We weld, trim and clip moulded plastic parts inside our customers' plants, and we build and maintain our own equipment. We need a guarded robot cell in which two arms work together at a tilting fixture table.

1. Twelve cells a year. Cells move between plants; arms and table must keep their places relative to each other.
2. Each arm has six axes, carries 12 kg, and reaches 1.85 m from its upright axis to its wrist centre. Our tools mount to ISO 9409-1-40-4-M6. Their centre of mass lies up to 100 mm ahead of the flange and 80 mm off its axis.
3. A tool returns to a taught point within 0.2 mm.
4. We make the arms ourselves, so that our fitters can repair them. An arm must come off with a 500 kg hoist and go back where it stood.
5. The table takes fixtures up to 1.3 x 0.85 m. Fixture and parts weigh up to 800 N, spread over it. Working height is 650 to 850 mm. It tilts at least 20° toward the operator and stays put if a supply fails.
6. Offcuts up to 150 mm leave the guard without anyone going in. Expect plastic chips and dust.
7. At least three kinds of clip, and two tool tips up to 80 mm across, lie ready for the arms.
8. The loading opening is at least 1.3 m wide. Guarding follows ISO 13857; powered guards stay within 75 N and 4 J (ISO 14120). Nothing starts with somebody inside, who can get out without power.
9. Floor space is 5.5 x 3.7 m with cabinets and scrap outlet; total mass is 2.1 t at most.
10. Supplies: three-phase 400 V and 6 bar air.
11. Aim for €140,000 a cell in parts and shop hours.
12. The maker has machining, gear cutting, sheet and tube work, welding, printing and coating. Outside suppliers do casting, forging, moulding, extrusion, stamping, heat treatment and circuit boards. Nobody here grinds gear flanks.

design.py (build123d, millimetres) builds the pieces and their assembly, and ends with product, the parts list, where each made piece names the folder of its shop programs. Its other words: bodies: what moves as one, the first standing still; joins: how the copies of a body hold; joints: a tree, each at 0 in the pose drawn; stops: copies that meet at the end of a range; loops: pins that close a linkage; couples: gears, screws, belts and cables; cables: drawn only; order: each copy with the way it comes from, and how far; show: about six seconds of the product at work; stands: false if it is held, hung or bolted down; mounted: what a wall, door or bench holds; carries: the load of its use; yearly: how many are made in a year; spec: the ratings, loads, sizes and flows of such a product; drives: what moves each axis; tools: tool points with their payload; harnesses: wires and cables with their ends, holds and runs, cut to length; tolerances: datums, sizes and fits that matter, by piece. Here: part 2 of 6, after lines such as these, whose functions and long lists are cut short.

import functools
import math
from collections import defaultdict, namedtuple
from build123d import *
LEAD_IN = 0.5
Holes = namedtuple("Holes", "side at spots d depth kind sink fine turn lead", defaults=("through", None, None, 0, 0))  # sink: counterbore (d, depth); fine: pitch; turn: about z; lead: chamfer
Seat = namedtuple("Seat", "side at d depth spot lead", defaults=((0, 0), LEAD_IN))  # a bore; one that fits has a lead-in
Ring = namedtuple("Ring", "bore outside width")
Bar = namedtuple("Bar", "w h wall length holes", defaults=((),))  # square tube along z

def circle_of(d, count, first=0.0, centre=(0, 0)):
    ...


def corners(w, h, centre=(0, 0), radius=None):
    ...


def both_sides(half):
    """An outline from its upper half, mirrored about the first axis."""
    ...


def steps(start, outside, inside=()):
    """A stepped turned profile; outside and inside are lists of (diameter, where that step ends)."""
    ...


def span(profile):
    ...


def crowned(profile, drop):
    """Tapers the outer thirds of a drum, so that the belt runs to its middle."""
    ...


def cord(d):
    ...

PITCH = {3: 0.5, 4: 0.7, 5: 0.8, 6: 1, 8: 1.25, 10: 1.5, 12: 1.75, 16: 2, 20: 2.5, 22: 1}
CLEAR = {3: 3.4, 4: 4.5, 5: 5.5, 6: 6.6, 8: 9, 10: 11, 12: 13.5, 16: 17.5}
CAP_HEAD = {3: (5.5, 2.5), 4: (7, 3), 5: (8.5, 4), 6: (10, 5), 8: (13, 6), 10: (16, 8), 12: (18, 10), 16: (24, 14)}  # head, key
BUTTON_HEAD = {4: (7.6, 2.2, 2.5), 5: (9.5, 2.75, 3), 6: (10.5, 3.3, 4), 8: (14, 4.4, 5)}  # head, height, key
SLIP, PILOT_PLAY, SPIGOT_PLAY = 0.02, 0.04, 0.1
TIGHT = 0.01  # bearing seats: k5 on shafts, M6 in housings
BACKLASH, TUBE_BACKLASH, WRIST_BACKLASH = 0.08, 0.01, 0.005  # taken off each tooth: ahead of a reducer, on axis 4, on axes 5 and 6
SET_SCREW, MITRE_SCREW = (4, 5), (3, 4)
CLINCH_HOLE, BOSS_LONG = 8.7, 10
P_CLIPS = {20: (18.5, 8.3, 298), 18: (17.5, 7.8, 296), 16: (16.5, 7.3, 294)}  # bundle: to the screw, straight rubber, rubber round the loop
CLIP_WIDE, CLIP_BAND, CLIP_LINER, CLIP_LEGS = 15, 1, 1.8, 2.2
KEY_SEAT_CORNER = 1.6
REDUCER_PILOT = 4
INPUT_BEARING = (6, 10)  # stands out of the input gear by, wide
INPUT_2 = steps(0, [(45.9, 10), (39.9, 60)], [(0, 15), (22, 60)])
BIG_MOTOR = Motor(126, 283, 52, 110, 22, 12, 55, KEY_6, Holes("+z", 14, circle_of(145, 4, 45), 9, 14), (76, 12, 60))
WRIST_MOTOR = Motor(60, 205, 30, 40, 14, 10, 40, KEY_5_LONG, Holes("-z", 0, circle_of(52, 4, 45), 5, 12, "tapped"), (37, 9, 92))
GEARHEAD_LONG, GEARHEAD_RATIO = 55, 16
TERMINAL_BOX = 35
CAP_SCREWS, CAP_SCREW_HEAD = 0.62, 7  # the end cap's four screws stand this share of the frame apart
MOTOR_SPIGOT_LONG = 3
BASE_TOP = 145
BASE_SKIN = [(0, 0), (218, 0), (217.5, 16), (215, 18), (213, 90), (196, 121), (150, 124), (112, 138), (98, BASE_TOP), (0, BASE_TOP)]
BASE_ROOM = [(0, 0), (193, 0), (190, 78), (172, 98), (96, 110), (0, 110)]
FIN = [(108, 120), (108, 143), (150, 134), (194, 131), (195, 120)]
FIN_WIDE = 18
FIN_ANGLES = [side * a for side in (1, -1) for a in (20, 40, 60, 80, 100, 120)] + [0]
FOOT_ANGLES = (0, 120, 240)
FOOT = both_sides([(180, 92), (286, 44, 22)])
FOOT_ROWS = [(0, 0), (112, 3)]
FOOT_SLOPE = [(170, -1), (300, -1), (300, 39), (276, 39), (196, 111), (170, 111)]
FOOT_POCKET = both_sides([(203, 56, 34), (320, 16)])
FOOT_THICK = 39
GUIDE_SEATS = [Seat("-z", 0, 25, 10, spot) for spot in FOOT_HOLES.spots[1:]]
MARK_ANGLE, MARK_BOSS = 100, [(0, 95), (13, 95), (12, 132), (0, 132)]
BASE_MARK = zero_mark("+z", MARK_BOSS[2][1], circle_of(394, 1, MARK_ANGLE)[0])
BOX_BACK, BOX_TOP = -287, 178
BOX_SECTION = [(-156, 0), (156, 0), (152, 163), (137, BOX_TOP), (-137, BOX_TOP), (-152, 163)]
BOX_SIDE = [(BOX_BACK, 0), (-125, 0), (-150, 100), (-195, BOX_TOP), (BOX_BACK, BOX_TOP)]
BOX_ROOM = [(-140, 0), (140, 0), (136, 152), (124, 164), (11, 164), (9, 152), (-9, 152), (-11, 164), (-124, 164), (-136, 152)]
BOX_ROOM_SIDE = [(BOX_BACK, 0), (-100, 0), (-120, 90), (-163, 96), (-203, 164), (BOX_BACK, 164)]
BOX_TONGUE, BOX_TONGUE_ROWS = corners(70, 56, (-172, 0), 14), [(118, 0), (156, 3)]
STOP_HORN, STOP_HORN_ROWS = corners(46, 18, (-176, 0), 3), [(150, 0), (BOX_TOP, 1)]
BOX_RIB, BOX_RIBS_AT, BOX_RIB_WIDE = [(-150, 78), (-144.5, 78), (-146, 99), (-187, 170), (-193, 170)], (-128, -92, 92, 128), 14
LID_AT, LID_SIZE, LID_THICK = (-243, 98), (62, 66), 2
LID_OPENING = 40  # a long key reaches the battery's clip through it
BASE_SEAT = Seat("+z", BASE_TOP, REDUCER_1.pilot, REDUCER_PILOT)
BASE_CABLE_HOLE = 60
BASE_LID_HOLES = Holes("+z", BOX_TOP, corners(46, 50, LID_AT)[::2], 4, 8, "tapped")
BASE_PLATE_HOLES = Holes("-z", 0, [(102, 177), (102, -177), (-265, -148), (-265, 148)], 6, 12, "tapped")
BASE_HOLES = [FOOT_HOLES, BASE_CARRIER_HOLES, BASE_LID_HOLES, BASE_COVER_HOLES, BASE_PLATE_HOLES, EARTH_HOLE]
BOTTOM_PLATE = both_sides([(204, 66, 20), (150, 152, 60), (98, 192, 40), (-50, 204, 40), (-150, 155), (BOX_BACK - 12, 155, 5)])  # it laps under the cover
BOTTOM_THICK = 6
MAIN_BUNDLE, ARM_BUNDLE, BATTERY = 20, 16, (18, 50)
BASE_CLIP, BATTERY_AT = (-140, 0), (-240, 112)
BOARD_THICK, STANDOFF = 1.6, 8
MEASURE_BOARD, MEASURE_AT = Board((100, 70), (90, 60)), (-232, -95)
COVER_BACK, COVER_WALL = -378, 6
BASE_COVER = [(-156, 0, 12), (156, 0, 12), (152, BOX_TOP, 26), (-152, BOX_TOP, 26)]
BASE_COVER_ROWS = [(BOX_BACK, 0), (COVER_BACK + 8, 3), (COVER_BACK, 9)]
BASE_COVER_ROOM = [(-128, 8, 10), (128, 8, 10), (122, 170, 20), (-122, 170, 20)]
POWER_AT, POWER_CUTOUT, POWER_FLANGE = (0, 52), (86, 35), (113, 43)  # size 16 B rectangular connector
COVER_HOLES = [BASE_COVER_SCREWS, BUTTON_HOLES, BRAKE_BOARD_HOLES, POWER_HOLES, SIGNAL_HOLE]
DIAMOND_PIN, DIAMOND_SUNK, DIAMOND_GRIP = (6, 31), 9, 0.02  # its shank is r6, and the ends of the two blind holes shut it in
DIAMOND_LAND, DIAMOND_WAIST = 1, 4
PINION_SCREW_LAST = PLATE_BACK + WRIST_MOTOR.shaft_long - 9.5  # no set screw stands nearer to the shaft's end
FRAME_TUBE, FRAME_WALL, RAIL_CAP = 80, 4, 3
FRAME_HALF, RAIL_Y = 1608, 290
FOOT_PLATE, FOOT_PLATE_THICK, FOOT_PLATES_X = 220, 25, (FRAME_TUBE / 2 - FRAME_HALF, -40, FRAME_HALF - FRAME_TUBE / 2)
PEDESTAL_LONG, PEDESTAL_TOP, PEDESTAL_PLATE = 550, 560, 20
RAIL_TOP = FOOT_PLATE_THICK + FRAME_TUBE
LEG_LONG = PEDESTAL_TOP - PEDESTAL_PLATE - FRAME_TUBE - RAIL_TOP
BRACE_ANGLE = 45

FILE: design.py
BASE_RAIL, CROSS_RAIL, TOP_RAIL, PEDESTAL_LEG = (Bar(FRAME_TUBE, FRAME_TUBE, FRAME_WALL, long) for long in (2 * FRAME_HALF, 2 * RAIL_Y - FRAME_TUBE, PEDESTAL_LONG, LEG_LONG))
BRACE = Bar(FRAME_TUBE, FRAME_TUBE, FRAME_WALL, LEG_LONG / math.cos(math.radians(BRACE_ANGLE)))
FRAME_EARTH = (1370, RAIL_TOP - FRAME_TUBE / 2)  # on the inner side of the near rail
# Three scanners watch the whole floor inside the guard, just above the conveyor: two from the far corner posts, and one through the near pedestal.
# While one of them sees somebody, the doors don't shut and nothing starts
SCANNER, SCANNER_HEAD = (106, 100, 40), (80, 36)
SCANNER_HOLES = Holes("-y", -8, [(-66, 20), (66, 20)], CLEAR[6], 8)
SCANNER_PLATE, SCANNER_PLATE_THICK, SCANNER_RISE, SCANNER_BESIDE_POST = (215, 50), 8, 8, 120
SCANNER_THREADS = Holes("+z", SCANNER_PLATE_THICK, SCANNER_HOLES.spots, 6, SCANNER_PLATE_THICK, "tapped through")
PEDESTAL_SCANNER_X = -745

# ---------------------------------------------------------------- tilting table
TABLE, TABLE_TOP, TABLE_THICK = (1480, 980), 750, 15
TABLE_OUTLINE = corners(*TABLE, radius=6)
TABLE_WINDOWS = [corners(566, 326, at, 30) for at in corners(680, 430)]
TABLE_TUBE, TABLE_FRAME, TABLE_PAD = (100, 60), (1460, 980), (90, 15)
TABLE_PADS = [(i * (TABLE_FRAME[0] - TABLE_TUBE[0]) / 2, j * (TABLE_FRAME[1] - TABLE_TUBE[0]) / 2) for i in (-1, 0, 1) for j in (-1, 0, 1)]
TABLE_PAD_THREAD = Holes("+z", TABLE_PAD[1], [(0, 0)], 8, TABLE_PAD[1], "tapped through")
TABLE_DOWELS = [(x, y) for x in (-300, 200) for y in (-415, 0, 415)] + [(470, 0), (10, 200), (10, -200)]
TABLE_HOLES = [Holes("+z", TABLE_THICK, TABLE_PADS, 9, TABLE_THICK, sink=(28, 8)), Holes("+z", TABLE_THICK, TABLE_DOWELS, 16, TABLE_THICK)]
TABLE_RAIL = Bar(*TABLE_TUBE, 3, TABLE_FRAME[0])
TABLE_CROSS = Bar(*TABLE_TUBE, 3, TABLE_FRAME[1] - 2 * TABLE_TUBE[0])
TABLE_STRUT = Bar(*TABLE_TUBE, 3, (TABLE_FRAME[0] - 3 * TABLE_TUBE[0]) / 2)
PIVOT = (-450, TABLE_TOP - TABLE_THICK - TABLE_PAD[1] - TABLE_TUBE[1] / 2)  # y, z
TILT_RANGE = (0, 25.3)  # the rams' whole stroke
COLUMN_AT, COLUMN_TOP, COLUMN_FOOT, COLUMN_CAP = (730, -440), 632, (300, 200, 20), 12
COLUMN = Bar(120, 120, 5, COLUMN_TOP - COLUMN_CAP - COLUMN_FOOT[2])
COLUMN_GUARD, THIN = [(-77, 20), (-77, 0), (77, 0), (77, 20)], 2
GUARD_STAY, GUARD_STAYS_AT, COLUMN_BOLTS_Y = Bar(25, 50, 2, 120), (150, 380), -38
COLUMN_TIE = Bar(FRAME_TUBE, FRAME_TUBE, FRAME_WALL, -COLUMN_AT[1] - COLUMN.h / 2 - RAIL_Y - FRAME_TUBE / 2)  # makes table and arms one frame
LUG, LUG_THICK = [(-30, -30), (30, -30), (30, 30, 29), (-30, 30, 29)], 20
LUG_THREAD = Holes("+z", LUG_THICK, [(0, 0)], 16, LUG_THICK, "tapped through")
PIVOT_BLOCK, PIVOT_BLOCK_THICK = [(-50, COLUMN_TOP - PIVOT[1]), (50, COLUMN_TOP - PIVOT[1]), (50, 50, 49), (-50, 50, 49)], 25
SWIVEL, SWIVEL_RIM = Ring(20, 35, 16), 12  # spherical plain bearing GE 20, ISO 12240-1: it follows 9 degrees of misalignment
PIVOT_SEATS = [Seat("-z", 0, SWIVEL.outside - 2 * TIGHT, SWIVEL_RIM), Seat("-z", SWIVEL_RIM, 31, PIVOT_BLOCK_THICK - SWIVEL_RIM + 0.5, lead=0)]
PIVOT_FLOAT = 2  # at the right pivot, for the frames' welding; the left one holds the table sideways
Pin = namedtuple("Pin", "thread d grip head flats")
PIVOT_PIN, RAM_PIN, PIN_THREAD_LONG = Pin(16, 19.96, 32, 36, 30), Pin(12, 15.95, 21.2, 28, 24), 18
PIVOT_PLAY = 0.05  # of the left bush, between lug and collar, which is faced on assembly
COLLAR_END = PIVOT_PIN.grip - PIVOT_PLAY
PIVOT_COLLAR = steps(SWIVEL.width, [(25, COLLAR_END)], [(SWIVEL.bore + SPIGOT_PLAY, COLLAR_END)])
# The rams are to ISO 15552, with a spherical eye at each end. Drawn right in, they hold the table level, which is set at the rod eyes
RAM_BORE, RAM_SQUARE, RAM_STROKE, RAM_BODY, RAM_ROD, RAM_SHOULDER, RAM_THREAD = 63, 75, 200, (32, 353), 20, 460, (16, 32)
RAM_EYE, ROD_EYE_LONG, RAM_NUT, RAM_LUG_HIGH = Ring(16, 42, 21), 64, (24, 8), 46.5
RAM_X, RAM_HEAD = 655, PIVOT[1] - TABLE_TUBE[1] / 2 - RAM_LUG_HIGH
RAM_FOOT = RAM_HEAD - ROD_EYE_LONG - RAM_NUT[1] - RAM_SHOULDER
RAM_RAIL_X = RAM_X + RAM_PIN.grip / 2 + LUG_THICK + FRAME_TUBE / 2  # the lower lugs lie on the sides of two cross rails
RAM_LUG, RAM_LUG_THREAD = [(-25, -RAM_LUG_HIGH), (25, -RAM_LUG_HIGH), (25, 25, 24), (-25, 25, 24)], LUG_THREAD._replace(d=RAM_PIN.thread)
# The lugs' threads start below a counterbore that takes the run-out of the pins' threads, so that their shoulders seat
LUG_RELIEF, RAM_LUG_RELIEF = (Holes("+z", LUG_THICK, [(0, 0)], pin.thread + 0.5, 2.5, "drilled in a jig") for pin in (PIVOT_PIN, RAM_PIN))
# A spring clamps each rod unless air frees it. It holds 2450 N either way; the loaded table asks 820 N of each ram, and 6 bar under the empty one 1450 N
ROD_LOCK = 90
# A pilot check valve with a throttle in each port keeps both chambers filled; two sensors in a slot of the right ram report down and up
RAM_PORTS, CHECK_VALVE, PORT_THREAD, PORT_PITCH = (RAM_BODY[0] + 18, RAM_BODY[1] - 18), (24, 32, 34), 16.66, 1.337  # G3/8, ISO 228
RAM_PORT = Holes("-y", -RAM_SQUARE / 2, [(0, z) for z in RAM_PORTS], PORT_THREAD, 10, "tapped", fine=PORT_PITCH)
RAM_SENSOR, SENSOR_SLOT_Y, RAM_SENSORS_AT = (5, 6.2, 28), 20, (88, 88 + RAM_STROKE)  # neck and depth, foot, length

# ---------------------------------------------------------------- scrap tray and conveyor
TRAY_HALF, TRAY_FRONT, TRAY_TOP, TRAY_LONG, TRAY_SLOPE, APRON_FOOT = 1036, -478, 626, 860, 8, 145
TRAY_BACK = (TRAY_FRONT + TRAY_LONG * math.cos(math.radians(TRAY_SLOPE)), TRAY_TOP - TRAY_LONG * math.sin(math.radians(TRAY_SLOPE)))
TRAY_FOLD = [(TRAY_FRONT, APRON_FOOT), (TRAY_FRONT, TRAY_TOP), TRAY_BACK]
TRAY_SIDE = [(TRAY_FRONT - 20, APRON_FOOT), (-320, APRON_FOOT), (-320, TRAY_TOP - 70, 20), (TRAY_BACK[0], TRAY_BACK[1] - 48),
             (TRAY_BACK[0], TRAY_BACK[1] + 38, 15), (TRAY_FRONT - 20, TRAY_TOP + 42, 15)]
TRAY_SIDE_THICK = 3
TRAY_NOTCH, RAM_COLLAR, RAM_COLLAR_AT = (160, 200), Bar(140, 200, 3, 30), 470  # along the slope
RAM_SLOT = (40, 90)
VALVE_BOX, VALVE_BOX_AT = (140, 210, 50), (930, 505)
VALVE_BOX_THREADS = Holes("-z", 0, [(0, -80), (0, 60)], 6, 10, "tapped")
VALVE_BOX_HOLES = Holes("+y", TRAY_FRONT + THIN / 2, [(VALVE_BOX_AT[0], VALVE_BOX_AT[1] + v) for _, v in VALVE_BOX_THREADS.spots], CLEAR[6], THIN)
APRON_WINDOW = corners(130, 70, VALVE_BOX_AT, 8)  # the box's sockets look through it
COLUMN_COLLAR = [(-84, 94), (-84, 204), (84, 204), (84, 94)]
TRAY_BRACKET, TRAY_BRACKET_WIDE, TRAY_BRACKET_THICK, TRAY_BRACKET_AT = [(320, -2.5), (2.5, -2.5), (2.5, -60)], 60, 5, (-RAIL_Y - FRAME_TUBE / 2, 265)
TRAY_BRACKET_HOLES = Holes("+x", TRAY_BRACKET_THICK, [(-42, -15), (-42, 15)], CLEAR[6], TRAY_BRACKET_THICK)
TRAY_SIDE_HOLES = Holes("+z", TRAY_SIDE_THICK, [(TRAY_BRACKET_AT[0] + y, TRAY_BRACKET_AT[1] + z) for y, z in TRAY_BRACKET_HOLES.spots], 7, TRAY_SIDE_THICK)
TRAY_BEARER, TRAY_LEG, TRAY_LEG_X = Bar(40, 40, 3, 2 * TRAY_HALF - 20), Bar(40, 40, 3, 369.8), 600  # the floor's rear lies on them
# Offcuts don't slide at this slope by themselves: while the arms are home, a vibrator shakes the floor at about 2 g through a bar welded under it
SHAKER_ALONG, SHAKER_PLATE = 300, (110, 90, 8)
VIBRATOR, VIBRATOR_FOOT = (62, 140), (64, 90, 8)
VIBRATOR_HOLES = Holes("+z", VIBRATOR_FOOT[2], corners(40, 74), CLEAR[6], VIBRATOR_FOOT[2])
SHAKER_THREADS = Holes("+z", SHAKER_PLATE[2], VIBRATOR_HOLES.spots, 6, SHAKER_PLATE[2], "tapped through")
BELT_WIDE, BELT_THICK, BELT_Y, DRUM_D, DRUM_Z, DRUMS_X = 190, 2, 460, 50, 97, (-1010, 2580)
CONVEYOR_GAP, CONVEYOR_SIDE, CONVEYOR_OVER = 204, (80, 10), 45
CONVEYOR_FOOT, CONVEYOR_FEET_X = Bar(60, 60, 3, 224), (-900, 700, 2150)
DRUM_HALF, DRUM_CROWN = 96, 0.5
# Sealed self-aligning ball bearings 2202, tight on the journals; their outer rings slide into the plates, against a shoulder at each end of the drum
DRUM_BEARING, DRUM_SHOULDER, DRUM_END = Ring(15, 35, 14), (20, 110.8), 125
DRUM_BODY = [(DRUM_BEARING.bore + TIGHT, -DRUM_SHOULDER[1]), (DRUM_SHOULDER[0], -DRUM_HALF), (DRUM_D, DRUM_HALF)]
TAIL_DRUM = crowned(steps(-DRUM_END, [*DRUM_BODY, DRUM_SHOULDER, (DRUM_BEARING.bore + TIGHT, DRUM_END)]), DRUM_CROWN)
HEAD_DRUM, HEAD_DRUM_KEY = crowned(steps(-DRUM_END, [*DRUM_BODY, (25, 114.8), (18, 165)]), DRUM_CROWN), 142  # the gear motor carries its far end
# A jack screw pushes each of the tail's bearing plates along its slots, to stretch and track the belt: 45 out and 15 back
BEARING_PLATE, BEARING_PLATE_SCREWS, TAKE_UP, SLACKEN = corners(240, 50, (95, 0), 10), (60, 145), 60, 15
BEARING_BOSS, BEARING_BOSS_END = 15, 26  # the plate is this thick round the bearing
BEARING_PLATE_SEATS = [Seat("-z", 0, DRUM_BEARING.outside + SLIP, 13), Seat("-z", 13, 30, BEARING_BOSS - 12.5, lead=0)]
JACK_LUG, JACK_LUG_AT, JACK_LONG = corners(30, 16, radius=2), 234, 80
JACK_THREAD = Holes("+z", 12, [(0, 0)], 8, 12, "tapped through")
TAIL_SLOT = 38
GEAR_MOTOR_HOLES = Holes("-z", 0, [(-48, -22), (-48, 34), (36, 30)], 6, 14, "tapped")
MOTOR_HOOD, MOTOR_HOOD_AT, HOOD_SCREWS = (300, 155, 175), (2380, 62), [(-270, 0), (-220, 0)]

# ---------------------------------------------------------------- clip stations behind the table
STATION_Y, STATION_TOP, STATION_POST_X = 710, 750, 360
STATION_BEAM = Bar(80, 80, 4, 780)
STATION_POST = Bar(50, 50, 3, STATION_TOP - STATION_BEAM.h - FOOT_PLATE_THICK)
CUP_PLATE = (130, 140, 12)
CUP_FOOT = 622
CUP = steps(0, [(120, 140)], [(30, 15), (92, 140)])
CUP_RIM, CUP_FLANGE = Bar(140, 140, 6, 20), 5
SENSOR_ARM, SENSOR_ARM_Y = Bar(25, 25, 2, 110), 752
CURVED_ARM = [(-385, 690), (-300, 690), (-300, 790), (-320, 810), (-320, 935, 105), (-632, 935), (-632, 900), (-355, 900, 70), (-355, 810), (-385, 790)]
CURVED_ARM_THICK = 15
SLIDE_BAR, SLIDE_BARS_AT = (40, 300, 15), [(-205, 830), (100, 655), (320, 655)]
SLIDE, SLIDE_SCREWS = (26, 140, 24), [(0, -55), (0, 55)]
TRACK_GROOVE = 10
SLIDE_ON_ARM, SLIDE_ON_BAR = (-558, 917.5), 78

# ---------------------------------------------------------------- guard
FENCE_TOP, TALL_TOP, PANEL_FOOT, PANEL_TUBE, PANEL_GAP = 2210, 2575, 180, 20, BOSS_LONG
PANEL_HIGH = FENCE_TOP - PANEL_FOOT
FIXINGS, SPARE_FIXINGS = (395, 1995), (295, 1095, 1295, 1595, 2095)
POST_SECTION, POST_SHOE, PANEL_OFFSET = (60, 40, 3), 5, 10  # the panels stand this far outside the posts' middle
POST_HOLES = [Holes(side, at, [(-PANEL_OFFSET, z - POST_SHOE) for z in FIXINGS], CLEAR[6], 3) for side, at in (("+y", 20), ("-y", -20))]
BEAM_BOLT_Z = 2490
POST = Bar(*POST_SECTION, FENCE_TOP - POST_SHOE, POST_HOLES)
TALL_POST = Bar(*POST_SECTION, TALL_TOP - POST_SHOE, [*POST_HOLES, Holes("+x", 30, [(0, BEAM_BOLT_Z - POST_SHOE)], 16, 3)])  # a boss is welded in flush
# A screw goes in through the stile's wide hole, and clamps the far wall only
STILE = Bar(PANEL_TUBE, PANEL_TUBE, 1.5, PANEL_HIGH, [Holes(side, at, [(0, z - PANEL_FOOT) for z in row], d, 1.5) for row, wide in ((FIXINGS, 15), (SPARE_FIXINGS, CLEAR[6]))
                                                      for side, at, d in (("+x", 10, CLEAR[6]), ("-x", -10, wide))])
# The shoe's webs reach back past their bends, lie against the post's sides and are welded to them.
SHOE = both_sides([(104, 15.5, 3), (14, 15.5), (14, 62, 17), (-22, 62, 17), (-30, 20.5), (-72, 18, 16)])
SHOE_WEB = [(36, 0), (100, 0), (100, 18), (32, 46), (19, 46), (19, 12), (36, 12)]
SHOE_WEB_Y = (POST.h + POST_SHOE) / 2 + 0.5
SHOE_FOLD = [(-SHOE_WEB_Y, 46), (-SHOE_WEB_Y, POST_SHOE / 2), (SHOE_WEB_Y, POST_SHOE / 2), (SHOE_WEB_Y, 46)]
SHOE_HOLES = Holes("-z", 0, [(84, 0), (-54, 0), (-4, 44), (-4, -44)], 12, POST_SHOE)
# Slots of 20 ask for 120 to what moves (ISO 13857, table 4); the controller's safe zones keep the arms 400 from the fence and 850 from the gap under it.
# The clips at the back lie nearer than that, so toe plates close the gap there; they stand outside the shoes' anchors.
# The table's front corners lie nearer too: the panels beside the doors still need such plates.
TOE_GAP, TOE_Y = 15, -5.5
WIRE, MESH_PITCH = 3, (23, 100)
DOOR_OPENING, DOOR_MIDDLE, DOOR_Y, LEAF_WIDE, DOOR_STROKE = 1530, 45, -1048, 800, 750
# Each run: where it starts, its heading, on which hand the inside lies, and what stands along it.
END_RUN = ["post", "gap", 700, "gap", "post", "gap", 1500, 200, "lap"]
FENCE_RUNS = [((-2220, -1090), 90, -1, END_RUN), ((2310, -1090), 90, 1, END_RUN),
              ((-2200, 1410), 0, -1, ["post", "gap", 200, "gap", 1200, "gap", "post", "gap", 800, "gap", "post", "gap", 1200, "gap", "post", "gap", 800, "gap", "post"]),
              ((-2230, -1110), 0, 1, ["lap", 700, "gap", "tall", "gap", 700, "gap", "tall", "door", "tall", "gap", 700, "gap", "tall", "gap", 700, "lap"])]
DOOR_BEAM_X, DOOR_BEAM_Y, DOOR_BEAM_Z, DOOR_BEAM_WALL = (-1610, 1690), (-1070, -890), (2440, 2570), 6
DOOR_BEAM_SLOT, DOOR_BEAM_RIB, RIBS_AT = 106, 17, (22, -22)  # two ribs under the roof carry the cylinders and switches
TALL_POSTS_X = (-1500, -740, 830, 1590)
ACTUATOR, ACTUATOR_Y, SLIDER = (54, 44, 30), -1012, (260, 66, 22)  # rodless cylinder: wide, high, end cap
ACTUATOR_BORE, ACTUATOR_FOOT = 20, 52
ACTUATOR_LONG = DOOR_STROKE + SLIDER[0] + 2 * ACTUATOR[2]
ACTUATORS_X = [DOOR_MIDDLE + side * (LEAF_WIDE + 2 + DOOR_STROKE) / 2 for side in (-1, 1)]
ACTUATOR_HOLES = Holes("-z", -ACTUATOR_FOOT, corners(ACTUATOR_LONG - ACTUATOR[2], 2 * RIBS_AT[0]), CLEAR[6], ACTUATOR_FOOT)
ACTUATOR_SLOT = 9  # the holes of one foot are slots, which take up the scatter of the barrel's length and of the beam's threads
SLIDER_FACE = -ACTUATOR[1] - SLIDER[2]
SLIDER_HOLES = Holes("-z", SLIDER_FACE, [(-100, 8), (100, 8)], 8, 15, "tapped")
BEAM_CEILING, BEAM_SHELF = DOOR_BEAM_Z[1] - DOOR_BEAM_RIB, DOOR_BEAM_Z[0] + DOOR_BEAM_WALL
# Each switch reads the coded tag of its shut door, and a spring drops its bolt through the header; a solenoid lifts it when all axes stand
DOOR_SWITCH, DOOR_SWITCH_X, BOLT_NOSE = (120, 66), 90, (26, 7)
BOLT_D, BOLT_STROKE, BOLT_TIP, BOLT_HEAD = 12, 10, -72, (22, -36, -24)
DOOR_TAG, DOOR_TAG_X = (30, 18, 5), 40
DOOR_SWITCH_HOLES = ACTUATOR_HOLES._replace(spots=[(0, y) for y in RIBS_AT])
DOOR_VALVE, DOOR_VALVE_AT = (140, 70, 46), (DOOR_MIDDLE, -934)
DOOR_VALVE_THREADS = Holes("-z", 0, [(-50, 0), (50, 0)], 6, 12, "tapped")
DOOR_VALVE_HOLES = Holes("-z", DOOR_BEAM_Z[0], [(DOOR_VALVE_AT[0] + x, DOOR_VALVE_AT[1]) for x, _ in DOOR_VALVE_THREADS.spots], CLEAR[6], DOOR_BEAM_WALL)
DOOR_GUIDE, DOOR_GUIDE_THICK = [(-22, -40), (12, -40), (37, -15), (37, 18, 3), (21, 18, 3), (21, -6, 3), (-13, -6, 3), (-13, 18, 3), (-22, 18)], 10
# Each leaf hangs from two runners on a rail under the beam; its cylinder only pushes it
DOOR_RAIL, DOOR_RAIL_Y, RAIL_SCREWS = (1540, 20, 16), -950, 9
DOOR_RAIL_HOLES = Holes("-z", -DOOR_RAIL[2], [(170 * (k - RAIL_SCREWS // 2), 0) for k in range(RAIL_SCREWS)], CLEAR[6], DOOR_RAIL[2], sink=(11, 6.5))
RUNNER, RUNNERS_AT = (80, 56, 30), (-340, 340)
RUNNER_THREADS = Holes("-z", -RUNNER[2], [(-15, -20), (15, 20)], 6, 13, "tapped")
HANGER_THICK, HANGER_WIDE = 5, 60
HANGER_FOLD = [(DOOR_Y - 2.5, DOOR_BEAM_Z[0] - 100), (DOOR_Y - 2.5, DOOR_BEAM_Z[0] - RUNNER[2] - 2.5), (DOOR_RAIL_Y + 32, DOOR_BEAM_Z[0] - RUNNER[2] - 2.5)]
HANGER_HOLES = Holes("-z", DOOR_BEAM_Z[0] - RUNNER[2] - HANGER_THICK, [(u, DOOR_RAIL_Y + v) for u, v in RUNNER_THREADS.spots], CLEAR[6], HANGER_THICK)
# Two pegs on the left leaf enter the wide holes of the right leaf's stile, so that shut leaves can't be pushed apart
DOOR_PEG, PEG_THREAD = [(7, 0), (7, 11), (3.5, 19), (0, 19), (0, 0)], Holes("-z", 0, [(0, 0)], 6, 12.5, "tapped")
# Two emergency stops inside the guard, at the end of the loading aisle and behind the clip stations; they also free the doors once all axes stand
STOP_BOX, STOP_BOX_AT = (56, 110, 50), (2270, -1070, 1100)
STOP_BOX_HOLES = Holes("+z", STOP_BOX[2], [(0, -44), (0, 44)], CLEAR[6], STOP_BOX[2], sink=(11, 42))
# The escape release, inside the guard beside the doors: its handle lifts both bolts by Bowden cables, with or without power, and stays down until it is reset.
# The bolts' monitors then stop the cell and vent the doors, which slide open by their pulls (ISO 14119)
RELEASE, RELEASE_AT, RELEASE_STROKE = (32, 120, 50), (-1082, 1150), 25
RELEASE_HOLES = Holes("+z", RELEASE[2], [(0, -48), (0, -18)], CLEAR[6], RELEASE[2], sink=(11, 42))
RELEASE_ROD, RELEASE_ROD_AT, RELEASE_GRIP = [(18, 25), (10, 110)], 37, (18, 70)
RELEASE_ROD_TOP, BOWDEN_D = 15, 5
AIR_INLETS = Holes("+y", DOOR_BEAM_Y[1], [(1640, 2480), (1580, 2510)], 20, DOOR_BEAM_WALL)
GROMMET = steps(-DOOR_BEAM_WALL - 2, [(21.5, -DOOR_BEAM_WALL), (AIR_INLETS.d, 0), (26, 2)], [(15, 2)])
DOOR_BEAM_HOLES = [Holes("-y", DOOR_BEAM_Y[0], [(x, BEAM_BOLT_Z) for x in TALL_POSTS_X], CLEAR[8], DOOR_BEAM_WALL), AIR_INLETS, DOOR_VALVE_HOLES,
                   Holes("-z", DOOR_BEAM_Z[0], [(x + u, DOOR_RAIL_Y) for x in ACTUATORS_X for u, _ in DOOR_RAIL_HOLES.spots], 6, DOOR_BEAM_WALL, "tapped through"),
                   Holes("-z", BEAM_CEILING, [(x + u, ACTUATOR_Y + v) for x in ACTUATORS_X for u, v in ACTUATOR_HOLES.spots]
                         + corners(2 * DOOR_SWITCH_X, 2 * RIBS_AT[0], (DOOR_MIDDLE, ACTUATOR_Y)), 6, 9.5, "tapped")]
HEADER_THICK = 3
# Each door's clear pane is clamped under steel beads, and riveted through them to stiles and rails; its wide holes let it grow with heat
PANE, PANE_THICK, PANE_HOLE, BEAD_THICK = (LEAF_WIDE - 2, PANEL_HIGH - 2), 4, 6.5, 3
RIVET, RIVET_HOLE, RIVET_PITCH = (4.8, 9.5, 7), 4.9, 230  # shank, head, set end
STILE_RIVETS, RAIL_RIVETS = ([RIVET_PITCH * (k - (count - 1) / 2) for k in range(count)] for count in (9, 3))  # from the middle
LEAF_CLEAR, RAIL_LEVELS = LEAF_WIDE - 2 * PANEL_TUBE, (PANEL_HIGH - PANEL_TUBE / 2, PANEL_HIGH / 2, PANEL_TUBE / 2)
LEAF_STILE = STILE._replace(holes=[*STILE.holes, Holes("+y", PANEL_TUBE / 2, [(0, PANEL_HIGH / 2 + v) for v in STILE_RIVETS], RIVET_HOLE, STILE.wall)])
LEAF_RAIL = STILE._replace(length=LEAF_CLEAR, holes=[Holes("+x", PANEL_TUBE / 2, [(0, LEAF_CLEAR / 2 + u) for u in RAIL_RIVETS], RIVET_HOLE, STILE.wall)])
STILE_BEAD, RAIL_BEAD = (Bar(PANEL_TUBE, BEAD_THICK, 0, long, [Holes("+y", BEAD_THICK / 2, [(0, long / 2 + v) for v in row], RIVET_HOLE, BEAD_THICK)])
                         for long, row in ((PANEL_HIGH, STILE_RIVETS), (LEAF_CLEAR - 2, RAIL_RIVETS)))
PANE_HOLES = Holes("+z", PANE_THICK, [(side * (LEAF_WIDE - PANEL_TUBE) / 2, v) for side in (-1, 1) for v in STILE_RIVETS]
                   + [(u, z - PANEL_HIGH / 2) for z in RAIL_LEVELS for u in RAIL_RIVETS], PANE_HOLE, PANE_THICK)

DOOR_PULL, DOOR_PULL_THICK, DOOR_PULL_X = both_sides([(0, 8), (10, 8, 3), (10, 30, 5), (32, 30, 5)]), 5, 300
HEADER_TOP = BEAM_CEILING + SLIDER_FACE
HEADER_FOLD = [(DOOR_Y - 6.5, FENCE_TOP), (DOOR_Y - 6.5, HEADER_TOP - 1.5), (ACTUATOR_Y + 24, HEADER_TOP - 1.5)]
HEADER_HOLES = Holes("-z", HEADER_TOP - HEADER_THICK, [(u, ACTUATOR_Y + v) for u, v in SLIDER_HOLES.spots], 9, HEADER_THICK)
BOLT_HOLES = HEADER_HOLES._replace(spots=[(side * (LEAF_WIDE / 2 + 1 - DOOR_SWITCH_X), ACTUATOR_Y) for side in (-1, 1)], d=BOLT_D + 3)

# ---------------------------------------------------------------- cabinets (wide, deep, high; their covers look to +x)
# The switchgear in them, and the cables and hose that the fitter lays over the floor, are left out
STACK_AT, PLINTH = (1975, -1800), (700, 650)
DRIVE_CABINET = (*PLINTH[::-1], 800)
PLINTH_PAD, PLINTH_TUBE, PLINTH_CHANNEL = (120, 10), 60, (50, 100, 4)
PLINTH_LONG = Bar(PLINTH_TUBE, PLINTH_TUBE, 3, PLINTH[0] - 2 * PLINTH_TUBE)
PLINTH_SHORT = Bar(PLINTH_TUBE, PLINTH_TUBE, 3, PLINTH[1])
PLINTH_ANCHOR = Holes("+z", PLINTH_PAD[1], [(30, 30)], 12, PLINTH_PAD[1])
SWITCH_CABINET_AT, SWITCH_CABINET = (2374, -833), (800, 250, 1720)
LID_FLANGE, LID_SHEET = 40, 3
# Each cover is screwed onto a gasket all round, and has a filter low and high; the tall one hangs on two hinges.
# Cables enter through the drive cabinet's floor and the switch cabinet's far side
JAMB_WIDE, JAMB_SCREW, COVER_SCREW_PITCH = 36, 24, 450
COVER_SEAL, COVER_GAP = (12, 3), 2  # wide, thick; squeezed
HINGE, HINGE_PIN, HINGES_IN = (14, 40), 7, 160
FILTER, FILTER_OPENING, FILTER_IN = (150, 6, 16), 124, 190
CABLE_PLATE, CABLE_PLATE_OPENING = (126, 50, 4), (112, 36)
CABLE_ENTRIES = {"Drive cabinet": ("-z", THIN, (0, 520)), "Switch cabinet": ("-x", THIN - SWITCH_CABINET[0] / 2, (120, 80))}
COVER_EARTH, FLOOR_EARTH = (90, 250), 130  # from the far side, above the floor; behind the cover
SWITCH_CABINET_ANCHORS = Holes("+z", LID_SHEET, corners(600, 160, (0, SWITCH_CABINET[1] / 2)), 12, LID_SHEET)  # loose, it would tip at 8 degrees
# The controller is bought whole and drawn from outside; its origin is the middle of its front lower edge.
CONTROLLER, CONTROLLER_SET_BACK, CONTROLLER_SKID, CONTROLLER_SEAM = (700, 550, 650), 100, 75, 400
SKID_HOLES = Holes("+z", 3, corners(644, 460, (0, 260)), CLEAR[6], 3)
ROOF_HOLES = Holes("+z", LID_SHEET, [(y + CONTROLLER_SET_BACK - PLINTH[1] / 2, x + PLINTH[0] / 2) for x, y in SKID_HOLES.spots], CLEAR[6], LID_SHEET)
CONTROLLER_DOOR, CONTROL_STRIP = (20, 252), 125  # thick, lower edge
CONNECTOR_HOOD = [(0, 105), (-72, 105), (-72, 228), (-22, 250), (0, 250)]
LIFTING_RAIL = [(0, 650), (400, 650), (400, 665), (345, 695, 10), (30, 695, 10), (0, 665)]
DOOR_HANDLE, DOOR_HINGES = corners(36, 200, (-160, 455), 10), (335, 585)
HANDLE_INSETS, STRIP_BARS = (372, 530), (548, 372)
CONTROLS_X, CONTROLS_Y = (CONTROL_STRIP - CONTROLLER[0]) / 2, -10
CONTROLS = {580: "Main switch", 515: "Emergency stop", 460: "Panel button", 415: "Mode switch", 300: "Pendant socket"}
CONTROL_HOLES = Holes("-y", CONTROLS_Y, [(CONTROLS_X, z) for z in CONTROLS], 22, -CONTROLS_Y, "tapped through")  # IEC 60947-5-1, size D22


# ================================================================ features
ADD, CUT, KEEP = Mode.ADD, Mode.SUBTRACT, Mode.INTERSECT
WAY = {"x": Vector(1, 0, 0), "y": Vector(0, 1, 0), "z": Vector(0, 0, 1)}


def facing(side):
    return WAY[side[1]] * (1 if side[0] == "+" else -1)


def level(axis, at):
    return {"x": Plane.YZ.offset(at), "y": Plane.XZ.offset(-at), "z": Plane.XY.offset(at)}[axis]


def point(axis, at, spot=(0, 0)):
    u, v = spot
    return Vector({"x": (at, u, v), "y": (u, at, v), "z": (u, v, at)}[axis])


def mouth(side, at, spot=(0, 0)):
    """A place on a face, with its z pointing out of the face."""
    return Plane(point(side[1], at, spot), WAY["y" if side[1] == "x" else "x"], facing(side)).location


def outline(points, inset=0.0):
    """A polygon with rounded corners, drawn in by inset."""
    spots = [Vector(p[0], p[1]) for p in points]
    hand = math.copysign(1, sum(a.cross(b).Z for a, b in zip(spots, spots[1:] + spots[:1])))
    bends = []
    for k, here in enumerate(spots):
        come, go = (here - spots[k - 1]).normalized(), (spots[(k + 1) % len(spots)] - here).normalized()
        turn = math.atan2(come.cross(go).Z, come.dot(go))
        tip = here + WAY["z"].cross(come + go) * (hand * inset / (1 + come.dot(go)))
        if len(points[k]) > 2:
            r = max(points[k][2] - inset * hand * math.copysign(1, turn), 0.5)
            leg = r * math.tan(abs(turn) / 2)
            bends.append([tip - come * leg, tip + (go - come).normalized() * (r / math.cos(turn / 2) - r), tip + go * leg])
        else:
            bends.append([tip])
    with BuildSketch(mode=Mode.PRIVATE) as sketch:
        with BuildLine():
            for bend, after in zip(bends, bends[1:] + bends[:1]):
                if len(bend) > 1:
                    ThreePointArc(*bend)
                Line(bend[-1], after[0])
        make_face()
    return sketch.sketch.face()


def disc(d, spot=(0, 0)):
    return Face(Wire.make_circle(d / 2, Plane(point("z", 0, spot))))


def prism(shape, axis, start, end, mode=ADD):
    """Extrudes a sketch or an outline between two levels."""
    face = outline(shape) if isinstance(shape, list) else shape
    extrude(level(axis, min(start, end)) * face, abs(end - start), dir=WAY[axis], mode=mode)


def rod(d, axis, start, end, spot=(0, 0), mode=ADD):
    prism(disc(d, spot), axis, start, end, mode)


def drafted(shape, axis, rows, mode=ADD):
    """Lofts an outline through rows of (level, inset), for draft and bevelled edges."""
    draw = shape if callable(shape) else functools.partial(outline, shape)
    loft([level(axis, at) * draw(inset) for at, inset in rows], ruled=True, mode=mode)


def turned(profile, axis="z", spot=(0, 0), mode=ADD):
    across = WAY["y" if axis == "x" else "x"]
    plane = Plane(point(axis, 0, spot), across, across.cross(WAY[axis]))
    revolve(plane * outline(profile), Axis(plane.origin, WAY[axis]), mode=mode)


def eased(profile, size=LEAD_IN):
    """A turned profile with a lead-in chamfer on each square outer corner."""
    hand = sum(a[0] * b[1] - a[1] * b[0] for a, b in zip(profile, profile[1:] + profile[:1]))
    out = []
    for before, here, after in zip(profile[-1:] + profile, profile, profile[1:] + profile[:1]):
        come, go = Vector(here) - Vector(before), Vector(after) - Vector(here)
        if here[0] and come.cross(go).Z * hand > 0 and abs(come.dot(go)) < 1e-6 and min(come.length, go.length) > 2.6 * size:
            out += [tuple(Vector(here) + step.normalized() * size)[:2] for step in (-come, go)]
        else:
            out.append(here)
    return out


def pitch(holes):
    return holes.fine or PITCH.get(holes.d, 0)


def drilled_depth(holes):
    """How deep the drill's full diameter goes."""
    return holes.depth + {"tapped": 3 * pitch(holes), "reamed": 1.5}.get(holes.kind, 0)


def drill_size(holes):
    return round({"t": holes.d - pitch(holes), "r": round(holes.d, 1) - 0.25, "d": holes.d}[holes.kind[0]], 2) if holes.kind != "through" else holes.d


def sink_tool(profile, places):
    tool = Solid.revolve(Plane.XZ * outline(profile), 360, Axis.Z)
    add([place * tool for place in places], mode=CUT)


def mouths(holes):
    """Where the heads of the screws in these holes bear."""
    return [Rot(0, 0, holes.turn) * mouth(holes.side, holes.at, spot) * Pos(0, 0, -holes.sink[1] if holes.sink else 0) for spot in holes.spots]


def drill(*patterns):
    for holes in patterns:
        r, core, deep = holes.d / 2, drill_size(holes) / 2, drilled_depth(holes)
        top = [(0, 1), (holes.sink[0] / 2, 1), (holes.sink[0] / 2, -holes.sink[1]), (r, -holes.sink[1])] if holes.sink else [(0, 0), (r, 0)]
        if holes.lead:
            top = [(0, 0), (r + holes.lead, 0), (r, -holes.lead)]
        tip = [(core, -holes.depth), (core, -deep), (0, -deep - core * math.tan(math.radians(20)))] if deep > holes.depth else [(0, -deep)]
        if "jig" in holes.kind:  # a twist drill's point, right under the reamed length
            tip = [(0, -deep - 0.3 * holes.d)]
        sink_tool([*top, (r, -holes.depth), *tip], mouths(holes._replace(sink=None)))


def bore(*seats):
    for seat in seats:
        r = seat.d / 2
        lip = [(r + seat.lead, 0), (r, -seat.lead)] if seat.lead else [(r, 0)]
        sink_tool([(0, 0), *lip, (r, -seat.depth), (0, -seat.depth)], [mouth(seat.side, seat.at, seat.spot)])


def fold(line, thick):
    """The section of a bent sheet about its middle line; the inside radius is one thickness."""
    spots = [Vector(p) for p in line]
    runs = [(b - a).normalized() for a, b in zip(spots, spots[1:])]
    sides = {1: [], -1: []}
    for here, come, go in zip(spots, runs[:1] + runs, runs + runs[-1:]):
        for side, edge in sides.items():
            p, turn = here + WAY["z"].cross(come + go) * (side * thick / 2 / (1 + come.dot(go))), come.cross(go).Z * side
            edge.append((p.X, p.Y) if abs(turn) < 1e-6 else (p.X, p.Y, thick if turn > 0 else 2 * thick))
    return sides[1] + sides[-1][::-1]


def half_tooth(module, teeth, radius, backlash):
    """Half the angle that a 20 degree involute tooth takes at this radius."""
    pressure, pitch_radius = math.radians(20), module * teeth / 2
    here = math.acos(min(1, pitch_radius * math.cos(pressure) / radius))
    return (math.pi * module / 2 - backlash) / (2 * pitch_radius) + math.tan(pressure) - pressure - math.tan(here) + here


def cut_teeth(gear):
    """Spur teeth, the first on +x."""
    m, r = gear.module, gear.module * gear.teeth / 2
    root, tip = r - 1.25 * m, r + 1.05 * m
    base = max(r * math.cos(math.radians(20)), root + 0.2 * m)

    def flank(k, radius, side):
        angle = 2 * math.pi * k / gear.teeth + side * half_tooth(m, gear.teeth, radius, gear.backlash)
        return radius * math.cos(angle), radius * math.sin(angle)

    edges = []
    for k in range(gear.teeth):
        edges += [Edge.make_three_point_arc(*[flank(k, radius, side) for radius in (base, r, tip)]) for side in (-1, 1)]
        floor = [flank(k, base, 1), flank(k, root, 1), flank(k + 1, root, -1), flank(k + 1, base, -1)]
        edges += [Edge.make_line(*ends) for ends in [(flank(k, tip, -1), flank(k, tip, 1)), *zip(floor, floor[1:])]]
    prism(Face(Wire.make_circle(tip + m), [Wire(edges)]), "z", gear.start, gear.end, CUT)


def key_outline(key, at):
    with BuildSketch(mode=Mode.PRIVATE) as sketch:
        with Locations((0, at)):
            if key.form == "A":
                SlotOverall(key.length, key.width, rotation=90)
            else:
                RectangleRounded(key.width, key.length + 2 * KEY_SEAT_CORNER, KEY_SEAT_CORNER)
    return sketch.sketch.face()


def key_seat(key, shaft, at):
    prism(key_outline(key, at), "x", shaft / 2 - key.sunk, shaft / 2 + 1, CUT)


def keyway(key, shaft, start, end):
    prism(both_sides([(0, key.width / 2), (shaft / 2 + key.proud, key.width / 2)]), "z", start, end, CUT)


def turned_piece(profile, *holes, teeth=None, hub_key=None, shaft_keys=()):
    with BuildPart() as piece:
        turned(eased(profile))
        if teeth:
            cut_teeth(teeth)
        if hub_key:
            keyway(hub_key, 2 * min(p[0] for p in profile), *span(profile))
        for seat in shaft_keys:
            key_seat(*seat)
        drill(*holes)
    return piece.part


def set_screw_hole(blank, gear):
    """In a pinion's hub, beside the teeth and opposite the key."""
    shaft, hub, _ = sorted({r for r, _ in blank})
    at = gear.end + 3 if gear.end < span(blank)[1] else min(gear.start - 2.5, PINION_SCREW_LAST)
    return Holes("-x", -hub, [(0, at)], SET_SCREW[0], hub - shaft + 1, "tapped through")


def motor_pinion(blank, gear, motor):
    return turned_piece(blank, set_screw_hole(blank, gear), teeth=gear, hub_key=motor.key)


def flat_piece(shape, thick, *holes, windows=()):
    with BuildPart() as piece:
        prism(shape, "z", 0, thick)
        for window in windows:
            prism(window, "z", 0, thick, CUT)
        drill(*holes)
    return piece.part


# ================================================================ standard parts
@functools.cache
def make_cap_screw(d, length):
    head, key = CAP_HEAD[d]
    with BuildPart() as screw:
        turned([(0, -length), (0.42 * d, -length), (d / 2, 0.08 * d - length), (d / 2, 0), (head / 2, 0), (head / 2, 0.9 * d), (head / 2 - 0.1 * d, d), (0, d)])
        prism(circle_of(key / math.cos(math.pi / 6), 6), "z", 0.45 * d, d, CUT)
    return screw.part


@functools.cache
def make_button_screw(d, length):
    head, high, key = BUTTON_HEAD[d]
    with BuildPart() as screw:
        turned([(0, -length), (d / 2, -length), (d / 2, 0), (head / 2, 0), (head / 2, 0.2 * high), (0.4 * head, 0.6 * high), (0.24 * head, high), (0, high)])
        prism(circle_of(key / math.cos(math.pi / 6), 6), "z", 0.3 * high, high, CUT)
    return screw.part


def make_set_screw(d, length):
    with BuildPart() as screw:
        turned([(0, -length), (0.38 * d, -length), (d / 2, 0.12 * d - length), (d / 2, 0), (0, 0)])
        prism(circle_of(d / 2 / math.cos(math.pi / 6), 6), "z", -min(0.39 * length, d), 0, CUT)
    return screw.part


def make_hexagon_bolt(length):
    with BuildPart() as screw:
        prism(circle_of(13 / math.cos(math.pi / 6), 6), "z", 0, 5.3)
        rod(8, "z", -length, 0)
    return screw.part


def make_nut():
    with BuildPart() as nut:
        prism(circle_of(10 / math.cos(math.pi / 6), 6), "z", 0, 5.2)
        turned([(0, 5.2), (4.7, 5.2), (4, 7), (0, 7)])
        rod(6, "z", 0, 7, mode=CUT)
    return nut.part


def make_clinch_nut():
    with BuildPart() as nut:
        turned(steps(-0.9, [(CLINCH_HOLE, 0), (11, 4)], [(6, 4)]))
    return nut.part


def make_weld_boss(d):
    return turned_piece(steps(0, [(d + 8, BOSS_LONG)], [(d, BOSS_LONG)]))


def make_dowel(d, length):
    return turned_piece(steps(0, [(d, length)]))


def make_diamond_pin(d, length):
    """Its shank is round; its head is relieved along x, and bears on two lands."""
    head = d - SLIP
    land = (DIAMOND_LAND / 2, math.sqrt(head ** 2 - DIAMOND_LAND ** 2) / 2)
    with BuildPart() as pin:
        turned(eased(steps(0, [(d + DIAMOND_GRIP, DIAMOND_SUNK), (head, length)])))
        for side in (-1, 1):
            prism([(side * x, y) for x, y in both_sides([(DIAMOND_WAIST / 2, 0), land, (d, d)])], "z", DIAMOND_SUNK, length, CUT)
    return pin.part


def make_key(key):
    with BuildPart() as piece:
        with BuildSketch():
            (SlotOverall if key.form == "A" else Rectangle)(key.length, key.width)
        extrude(amount=key.high)
        chamfer(piece.faces().filter_by(Axis.Z).edges(), 0.2 if key.width < 5 else 0.3)
    return piece.part


def make_circlip(size):
    inner, across = size.groove / 2, (size.gap + size.wide) / 2
    down = math.sqrt((inner + size.lug - size.hole) ** 2 - across ** 2)
    with BuildPart() as ring:
        with BuildSketch() as flat:
            with Locations((0, 0.2 * size.back)):
                Circle(inner + 0.8 * size.back)
            with Locations((-across, -0.6 * inner), (across, -0.6 * inner)):
                Rectangle(size.wide, inner + size.lug, align=(Align.CENTER, Align.MAX))
            Circle(inner + size.lug, mode=KEEP)
            Circle(inner, mode=CUT)
            Rectangle(size.gap, inner + 2 * size.lug, align=(Align.CENTER, Align.MAX), mode=CUT)
            fillet(flat.vertices(), 0.15 * size.back)
            with Locations((-across, -down), (across, -down)):
                Circle(size.hole / 2, mode=CUT)
        extrude(amount=size.thick)
    return ring.part


def make_bore_circlip(size):
    outer, across = size.groove / 2, (size.gap + size.wide) / 2
    down = math.sqrt((outer - size.lug + size.hole) ** 2 - across ** 2)
    with BuildPart() as ring:
        with BuildSketch() as flat:
            Circle(outer + size.back)
            with Locations((0, -0.2 * size.back)):
                Circle(outer - 0.8 * size.back, mode=CUT)
            with Locations(Rot(0, 0, math.degrees(math.atan2(across, down))) * Pos(-size.gap / 4, -outer)):
                Rectangle(size.wide + size.gap / 2, 2 * size.lug)
            mirror(about=Plane.YZ)
            Circle(outer, mode=KEEP)
            Rectangle(size.gap, 2 * outer, align=(Align.CENTER, Align.MAX), mode=CUT)
            fillet(flat.vertices(), 0.2 * size.back)
            with Locations((-across, -down), (across, -down)):
                Circle(size.hole / 2, mode=CUT)
        extrude(amount=size.thick)
    return ring.part


def make_o_ring(d):
    with BuildPart() as ring:
        Torus((d + cord(d)) / 2, cord(d) / 2)
    return ring.part


def race(size):
    """Diameters of a ball bearing's inner ring and of the track that it runs in."""
    land = size.bore + 0.32 * (size.outside - size.bore)
    return land, land + 0.06


def make_inner_ring(size):
    with BuildPart() as ring:
        turned(steps(0, [(race(size)[0], size.width)], [(size.bore, size.width)]))
    return ring.part


def make_outer_ring(size):
    rim = size.outside - 0.28 * (size.outside - size.bore)
    with BuildPart() as ring:
        turned(steps(0, [(size.outside, size.width)], [(rim, 0.3), (race(size)[1], size.width - 0.3), (rim, size.width)]))
    return ring.part


def make_lip_seal(size):
    r, outer, w = size.bore / 2, size.outside / 2, size.width
    with BuildPart() as seal:
        turned([(r + 1, 0), (outer, 0), (outer, w), (outer - 1.5, w), (outer - 1.5, 2), (r + 2.5, 2), (r + 2.5, w - 1), (r, w - 1), (r, w - 2.5)])
    return seal.part


def clip_height(d):
    return d / 2 + CLIP_LINER + CLIP_BAND


def make_clip_band(d):
    """A P-clip: the bundle runs along y over the origin, the screw stands on +x."""
    screw, high, bend = P_CLIPS[d][0], clip_height(d), 2 * CLIP_BAND
    r, upper, end = high - CLIP_BAND / 2, CLIP_LEGS - CLIP_BAND / 2, screw + CLIP_WIDE / 2
    fall = math.degrees(math.asin((high - upper - bend) / (r + bend)))
    knee = (r + bend) * math.cos(math.radians(fall))
    with BuildPart() as band:
        with BuildLine(Plane.XZ) as path:
            Line((end, CLIP_BAND / 2), (0, CLIP_BAND / 2))
            CenterArc((0, high), r, -90, -270 - fall)
            CenterArc((knee, upper + bend), bend, 180 - fall, 90 + fall)
            Line((knee, upper), (end, upper))
        with BuildSketch(Plane((end, 0, CLIP_BAND / 2), WAY["y"], -WAY["x"])):
            Rectangle(CLIP_WIDE, CLIP_BAND)
        sweep(path=path.line)
        rod(6.4, "z", -5, 5, (screw, 0), CUT)
        fillet(band.edges().filter_by(Axis.Z).group_by(Axis.X)[-1], 0.4 * CLIP_WIDE)
    return band.part


def make_clip_liner(d):
    _, run, arc = P_CLIPS[d]
    with BuildPart() as liner:
        with BuildSketch(Plane.YZ) as channel:
            with Locations((0, (CLIP_BAND + CLIP_LINER - 0.8) / 2)):
                Rectangle(CLIP_WIDE + 2.4, CLIP_BAND + CLIP_LINER + 0.8)
            with Locations((0, CLIP_BAND / 2)):
                Rectangle(CLIP_WIDE + 0.1, CLIP_BAND + 0.1, mode=CUT)
            with Locations((0, -0.5)):
                Rectangle(CLIP_WIDE - 4, 1.2, mode=CUT)
        extrude(amount=run)
        revolve(channel.sketch, Axis((0, 0, clip_height(d)), WAY["y"]), arc)
        split(bisect_by=Plane.XY)
    return liner.part


def make_standoff():
    with BuildPart() as post:
        prism(circle_of(6.35, 6), "z", 0, STANDOFF)
        rod(3, "z", -5, 0)
        rod(3, "z", 2, STANDOFF, mode=CUT)
    return post.part


def make_oil_plug():
    with BuildPart() as plug:
        turned(eased(steps(-12, [(12, 0), (17, 3)])))
        prism(circle_of(6.9, 6), "z", -3, 3, CUT)
    return plug.part


def make_taper_plug():
    with BuildPart() as plug:
        turned(eased(steps(-8, [(8, 0)])))
        prism(circle_of(4.6, 6), "z", -4, 0, CUT)
    return plug.part


def make_breather():
    with BuildPart() as plug:
        turned(eased(steps(-12, [(12, 0), (10, 10), (16, 18)], [(4, 12), (0, 18)])))
        prism(circle_of(19.6, 6), "z", 0, 7)
        rod(4, "z", -12, 12, mode=CUT)
        rod(2, "x", -8, 8, (0, 8.5), CUT)
    return plug.part


# ================================================================ arm: bought drives
def main_bearing(size, play):
    return [(size.carrier + play, -size.flange + 6 - play / 2), (size.carrier + 12 + play, size.spigot_long - 8 + play / 2), (size.carrier + play, size.spigot_long)]


def make_reducer_case(size, *ports):
    return turned_piece(steps(-size.flange, [(size.d, 0), (size.spigot - SPIGOT_PLAY, size.spigot_long)], main_bearing(size, 0.1)), size.case_holes, *ports)


def make_reducer_carrier(size, cable_tube=None):
    face = -size.output - REDUCER_PILOT
    recess = [(2 * cable_tube[0][0] + 0.5, -size.output)] if cable_tube else []
    outside = [(size.pilot - PILOT_PLAY, -size.output + 0.5), *main_bearing(size, 0)]
    nest = [(size.bore, -0.1), (size.nest + INPUT_BEARING[0], INPUT_BEARING[1] + 0.1), (size.nest, size.spigot_long)]
    return turned_piece(steps(face, outside, [*recess, *nest]), size.carrier_holes)


def make_reducer_2_input():
    with BuildPart() as gear:
        turned(eased(INPUT_2))
        keyway(BIG_MOTOR.key, BIG_MOTOR.shaft, 15, span(INPUT_2)[1])
    return gear.part


def rotor_steps(size, play):
    """Journal, magnets, brake disc and resolver along a motor's rotor."""
    journal, long = size.shaft + 4 + play, size.length
    rows = [(journal, 0.32, -1), (0.5 * size.square + 10 * play, 0.66, 1), (journal, 0.72, -1), (0.7 * size.square + 10 * play, 0.75, 1),
            (journal, 0.86, -1), (0.36 * size.square + 10 * play, 0.94, 1)]
    return [(d, round(share * long) + way * play) for d, share, way in rows]


def make_rotor(size):
    with BuildPart() as rotor:
        turned(eased(steps(-size.shaft_long, [(size.shaft - SLIP, -size.collar), *rotor_steps(size, 0)])))
        floor = size.shaft / 2 - size.key.sunk
        prism(key_outline(size.key, 2 + size.key.length / 2 - size.shaft_long), "x", floor, floor + size.key.high)
    return rotor.part


def fluted(size):
    """A motor's section: square, with a flute at each corner for its screw."""
    half, flute = size.square / 2, size.holes.spots[0][0] - 0.9 * size.holes.d
    corner = [(half, flute - 5), (half - 5, flute), (flute + 4, flute), (flute, flute + 4), (flute, half - 5), (flute - 5, half)]
    return [(c * u - s * v, s * u + c * v) for c, s in ((1, 0), (0, 1), (-1, 0), (0, -1)) for u, v in corner]


def end_cap(size):
    """The section of a motor's cap: its corners are cut off to let a key reach the flange's screws."""
    half = size.square / 2
    flat = 2 * size.holes.spots[0][0] - 1.1 * size.holes.d - half
    return [(c * u - s * v, s * u + c * v) for c, s in ((1, 0), (0, 1), (-1, 0), (0, -1)) for u, v in ((half, flat), (flat, half))]


def finish_motor(size):
    rod(size.spigot - PILOT_PLAY, "z", -MOTOR_SPIGOT_LONG, 0)
    turned(steps(-MOTOR_SPIGOT_LONG, rotor_steps(size, 0.1)), mode=CUT)
    x, y, z = size.sockets
    prism(both_sides([(size.square / 2 - 1, 2 * y + 1), (2 * x - size.square / 2, 2 * y + 1, 4)]), "z", z - TERMINAL_BOX, z)


def make_motor(size):
    seam = size.length - size.cap
    with BuildPart() as motor:
        prism(corners(size.square, size.square, radius=size.square / 10), "z", 0, size.holes.at)
        drafted(fluted(size), "z", [(size.holes.at, 0), (seam - 1, 0), (seam, 1)])
        drafted(end_cap(size), "z", [(seam, 1), (seam + 1, 0), (size.length - 2, 0), (size.length, 2)])
        for spot in corners(CAP_SCREWS * size.square, CAP_SCREWS * size.square):
            turned(steps(size.length - 2, [(CAP_SCREW_HEAD + 1.5, size.length)], [(CAP_SCREW_HEAD, size.length)]), spot=spot, mode=CUT)
            prism(circle_of(CAP_SCREW_HEAD / 2, 6, 0, spot), "z", size.length - 2, size.length, CUT)
        finish_motor(size)
        drill(size.holes)
    return motor.part


def make_wrist_motor():
    size = WRIST_MOTOR
    with BuildPart() as motor:
        rod(size.square - 1, "z", 0, GEARHEAD_LONG)
        drafted(corners(size.square, size.square, radius=10), "z", [(GEARHEAD_LONG, 0), (size.length - 4, 0), (size.length, 4)])
        finish_motor(size)
        drill(size.holes)
    return motor.part


def mitre_thread(size):
    return Holes("-x", -size.hub / 2, [(0, size.screw)], MITRE_SCREW[0], (size.hub - size.bore) / 2 + 0.3, "tapped through")


def make_mitre(size):
    m, r = size.module, size.module * size.teeth / 2
    small, teeth = 1 - size.face / (r * math.sqrt(2)), size.teeth * math.sqrt(2)

    def heel(height, scale=1.0):
        return scale * (r + height / math.sqrt(2)), scale * (r - height / math.sqrt(2))

    def gap(scale):
        edge = []
        for side, height in [(s, h * m) for s in (1, -1) for h in (1.2, 0.7, 0.35, 0, -0.3, -0.6, -1.3)[::s]]:
            radius = m * teeth / 2 + height
            angle = math.pi / teeth - half_tooth(m, teeth, radius, WRIST_BACKLASH)
            x, z = heel(radius * math.cos(angle) - m * teeth / 2, scale)
            edge.append((x, side * scale * radius * math.sin(angle), z))
        return Wire.make_polygon(edge)

    toe, back = heel(-1.6 * m, small), heel(-2.2 * m)
    tool = Solid.make_loft([gap(small - 0.05), gap(1.05)], ruled=True)
    with BuildPart() as gear:
        turned([(size.bore / 2, toe[1]), toe, heel(m, small), heel(m), back, (size.hub / 2, back[1]), (size.hub / 2, size.end), (size.bore / 2, size.end)])
        with PolarLocations(0, size.teeth, 180 / size.teeth):
            add(tool, mode=CUT)
        keyway(size.key, size.bore, size.end - 21, size.end)
        drill(mitre_thread(size))
    return gear.part


# ================================================================ arm: base
def base_foot():
    with BuildPart() as foot:
        drafted(FOOT, "z", FOOT_ROWS)
        prism(FOOT_SLOPE, "y", -100, 100, KEEP)
    return foot.part


def foot_pocket():
    with BuildPart() as pocket:
        drafted(FOOT_POCKET, "z", [(FOOT_THICK, 0), (BASE_TOP, -4)])
    return pocket.part


def base_fin():
    low, high = span(FIN)
    with BuildPart() as fin:
        prism(FIN, "y", -FIN_WIDE, FIN_WIDE)
        prism([(-FIN_WIDE / 2 - 1, low), (FIN_WIDE / 2 + 1, low), (FIN_WIDE / 2 - 1, high), (1 - FIN_WIDE / 2, high)], "x", 0, 300, KEEP)
    return fin.part


def base_box(section, side):
    with BuildPart() as box:
        prism(section, "x", BOX_BACK, 0)
        prism(side, "y", -200, 200, KEEP)
    return box.part


def box_rib():
    low, high = span(BOX_RIB)
    with BuildPart() as rib:
        prism(BOX_RIB, "y", -BOX_RIB_WIDE, BOX_RIB_WIDE)
        prism([(-BOX_RIB_WIDE / 2 - 2, low), (BOX_RIB_WIDE / 2 + 2, low), (BOX_RIB_WIDE / 2, high), (-BOX_RIB_WIDE / 2, high)], "x", BOX_BACK, 0, KEEP)
    return rib.part


@functools.cache
def base_casting():
    with BuildPart() as base:
        turned(BASE_SKIN)
        add([Rot(0, 0, a) * base_foot() for a in FOOT_ANGLES])
        add([Rot(0, 0, a) * foot_pocket() for a in FOOT_ANGLES], mode=CUT)
        fin = base_fin()
        add([Rot(0, 0, a) * fin for a in FIN_ANGLES])
        add(base_box(BOX_SECTION, BOX_SIDE))
        drafted(BOX_TONGUE, "z", BOX_TONGUE_ROWS)
        drafted(STOP_HORN, "z", STOP_HORN_ROWS)
        turned(MARK_BOSS, spot=BASE_MARK.spots[0])
        add([Pos(0, y) * box_rib() for y in BOX_RIBS_AT])
        turned(BASE_ROOM, mode=CUT)
        add(base_box(BOX_ROOM, BOX_ROOM_SIDE), mode=CUT)
    return base.part


def make_base():
    with BuildPart() as base:
        add(base_casting())
        bore(BASE_SEAT, *GUIDE_SEATS)
        rod(BASE_CABLE_HOLE, "z", 0, BASE_TOP, mode=CUT)
        rod(LID_OPENING, "z", BASE_TOP, BOX_TOP, LID_AT, CUT)
        drill(*BASE_HOLES, BASE_MARK)
    return base.part


def base_cover_casting():
    with BuildPart() as cover:
        drafted(BASE_COVER, "x", BASE_COVER_ROWS)
        drafted(BASE_COVER_ROOM, "x", [(BOX_BACK, 0), (COVER_BACK + COVER_WALL + 5, 3), (COVER_BACK + COVER_WALL, 7)], CUT)
    return cover.part


def make_base_cover():
    with BuildPart() as cover:
        add(base_cover_casting())
        prism(corners(*POWER_CUTOUT, POWER_AT, 6), "x", COVER_BACK, COVER_BACK + COVER_WALL, CUT)
        drill(*COVER_HOLES)
    return cover.part


def bottom_plate_holes():
    clips = [(BASE_CLIP[0], BASE_CLIP[1] + P_CLIPS[MAIN_BUNDLE][0]), (BATTERY_AT[0], BATTERY_AT[1] - P_CLIPS[BATTERY[0]][0])]
    return [Holes("+z", BOTTOM_THICK, BASE_PLATE_HOLES.spots, CLEAR[6], BOTTOM_THICK), Holes("+z", BOTTOM_THICK, clips, 6, BOTTOM_THICK, "tapped through"),
            Holes("+z", BOTTOM_THICK, corners(*MEASURE_BOARD.holes, MEASURE_AT), 3, BOTTOM_THICK, "tapped through")]


def make_bottom_plate():
    return flat_piece(BOTTOM_PLATE, BOTTOM_THICK, *bottom_plate_holes())


def make_battery_lid():
    return flat_piece(corners(*LID_SIZE, LID_AT, 6), LID_THICK, Holes("-z", 0, BASE_LID_HOLES.spots, CLEAR[4], LID_THICK))
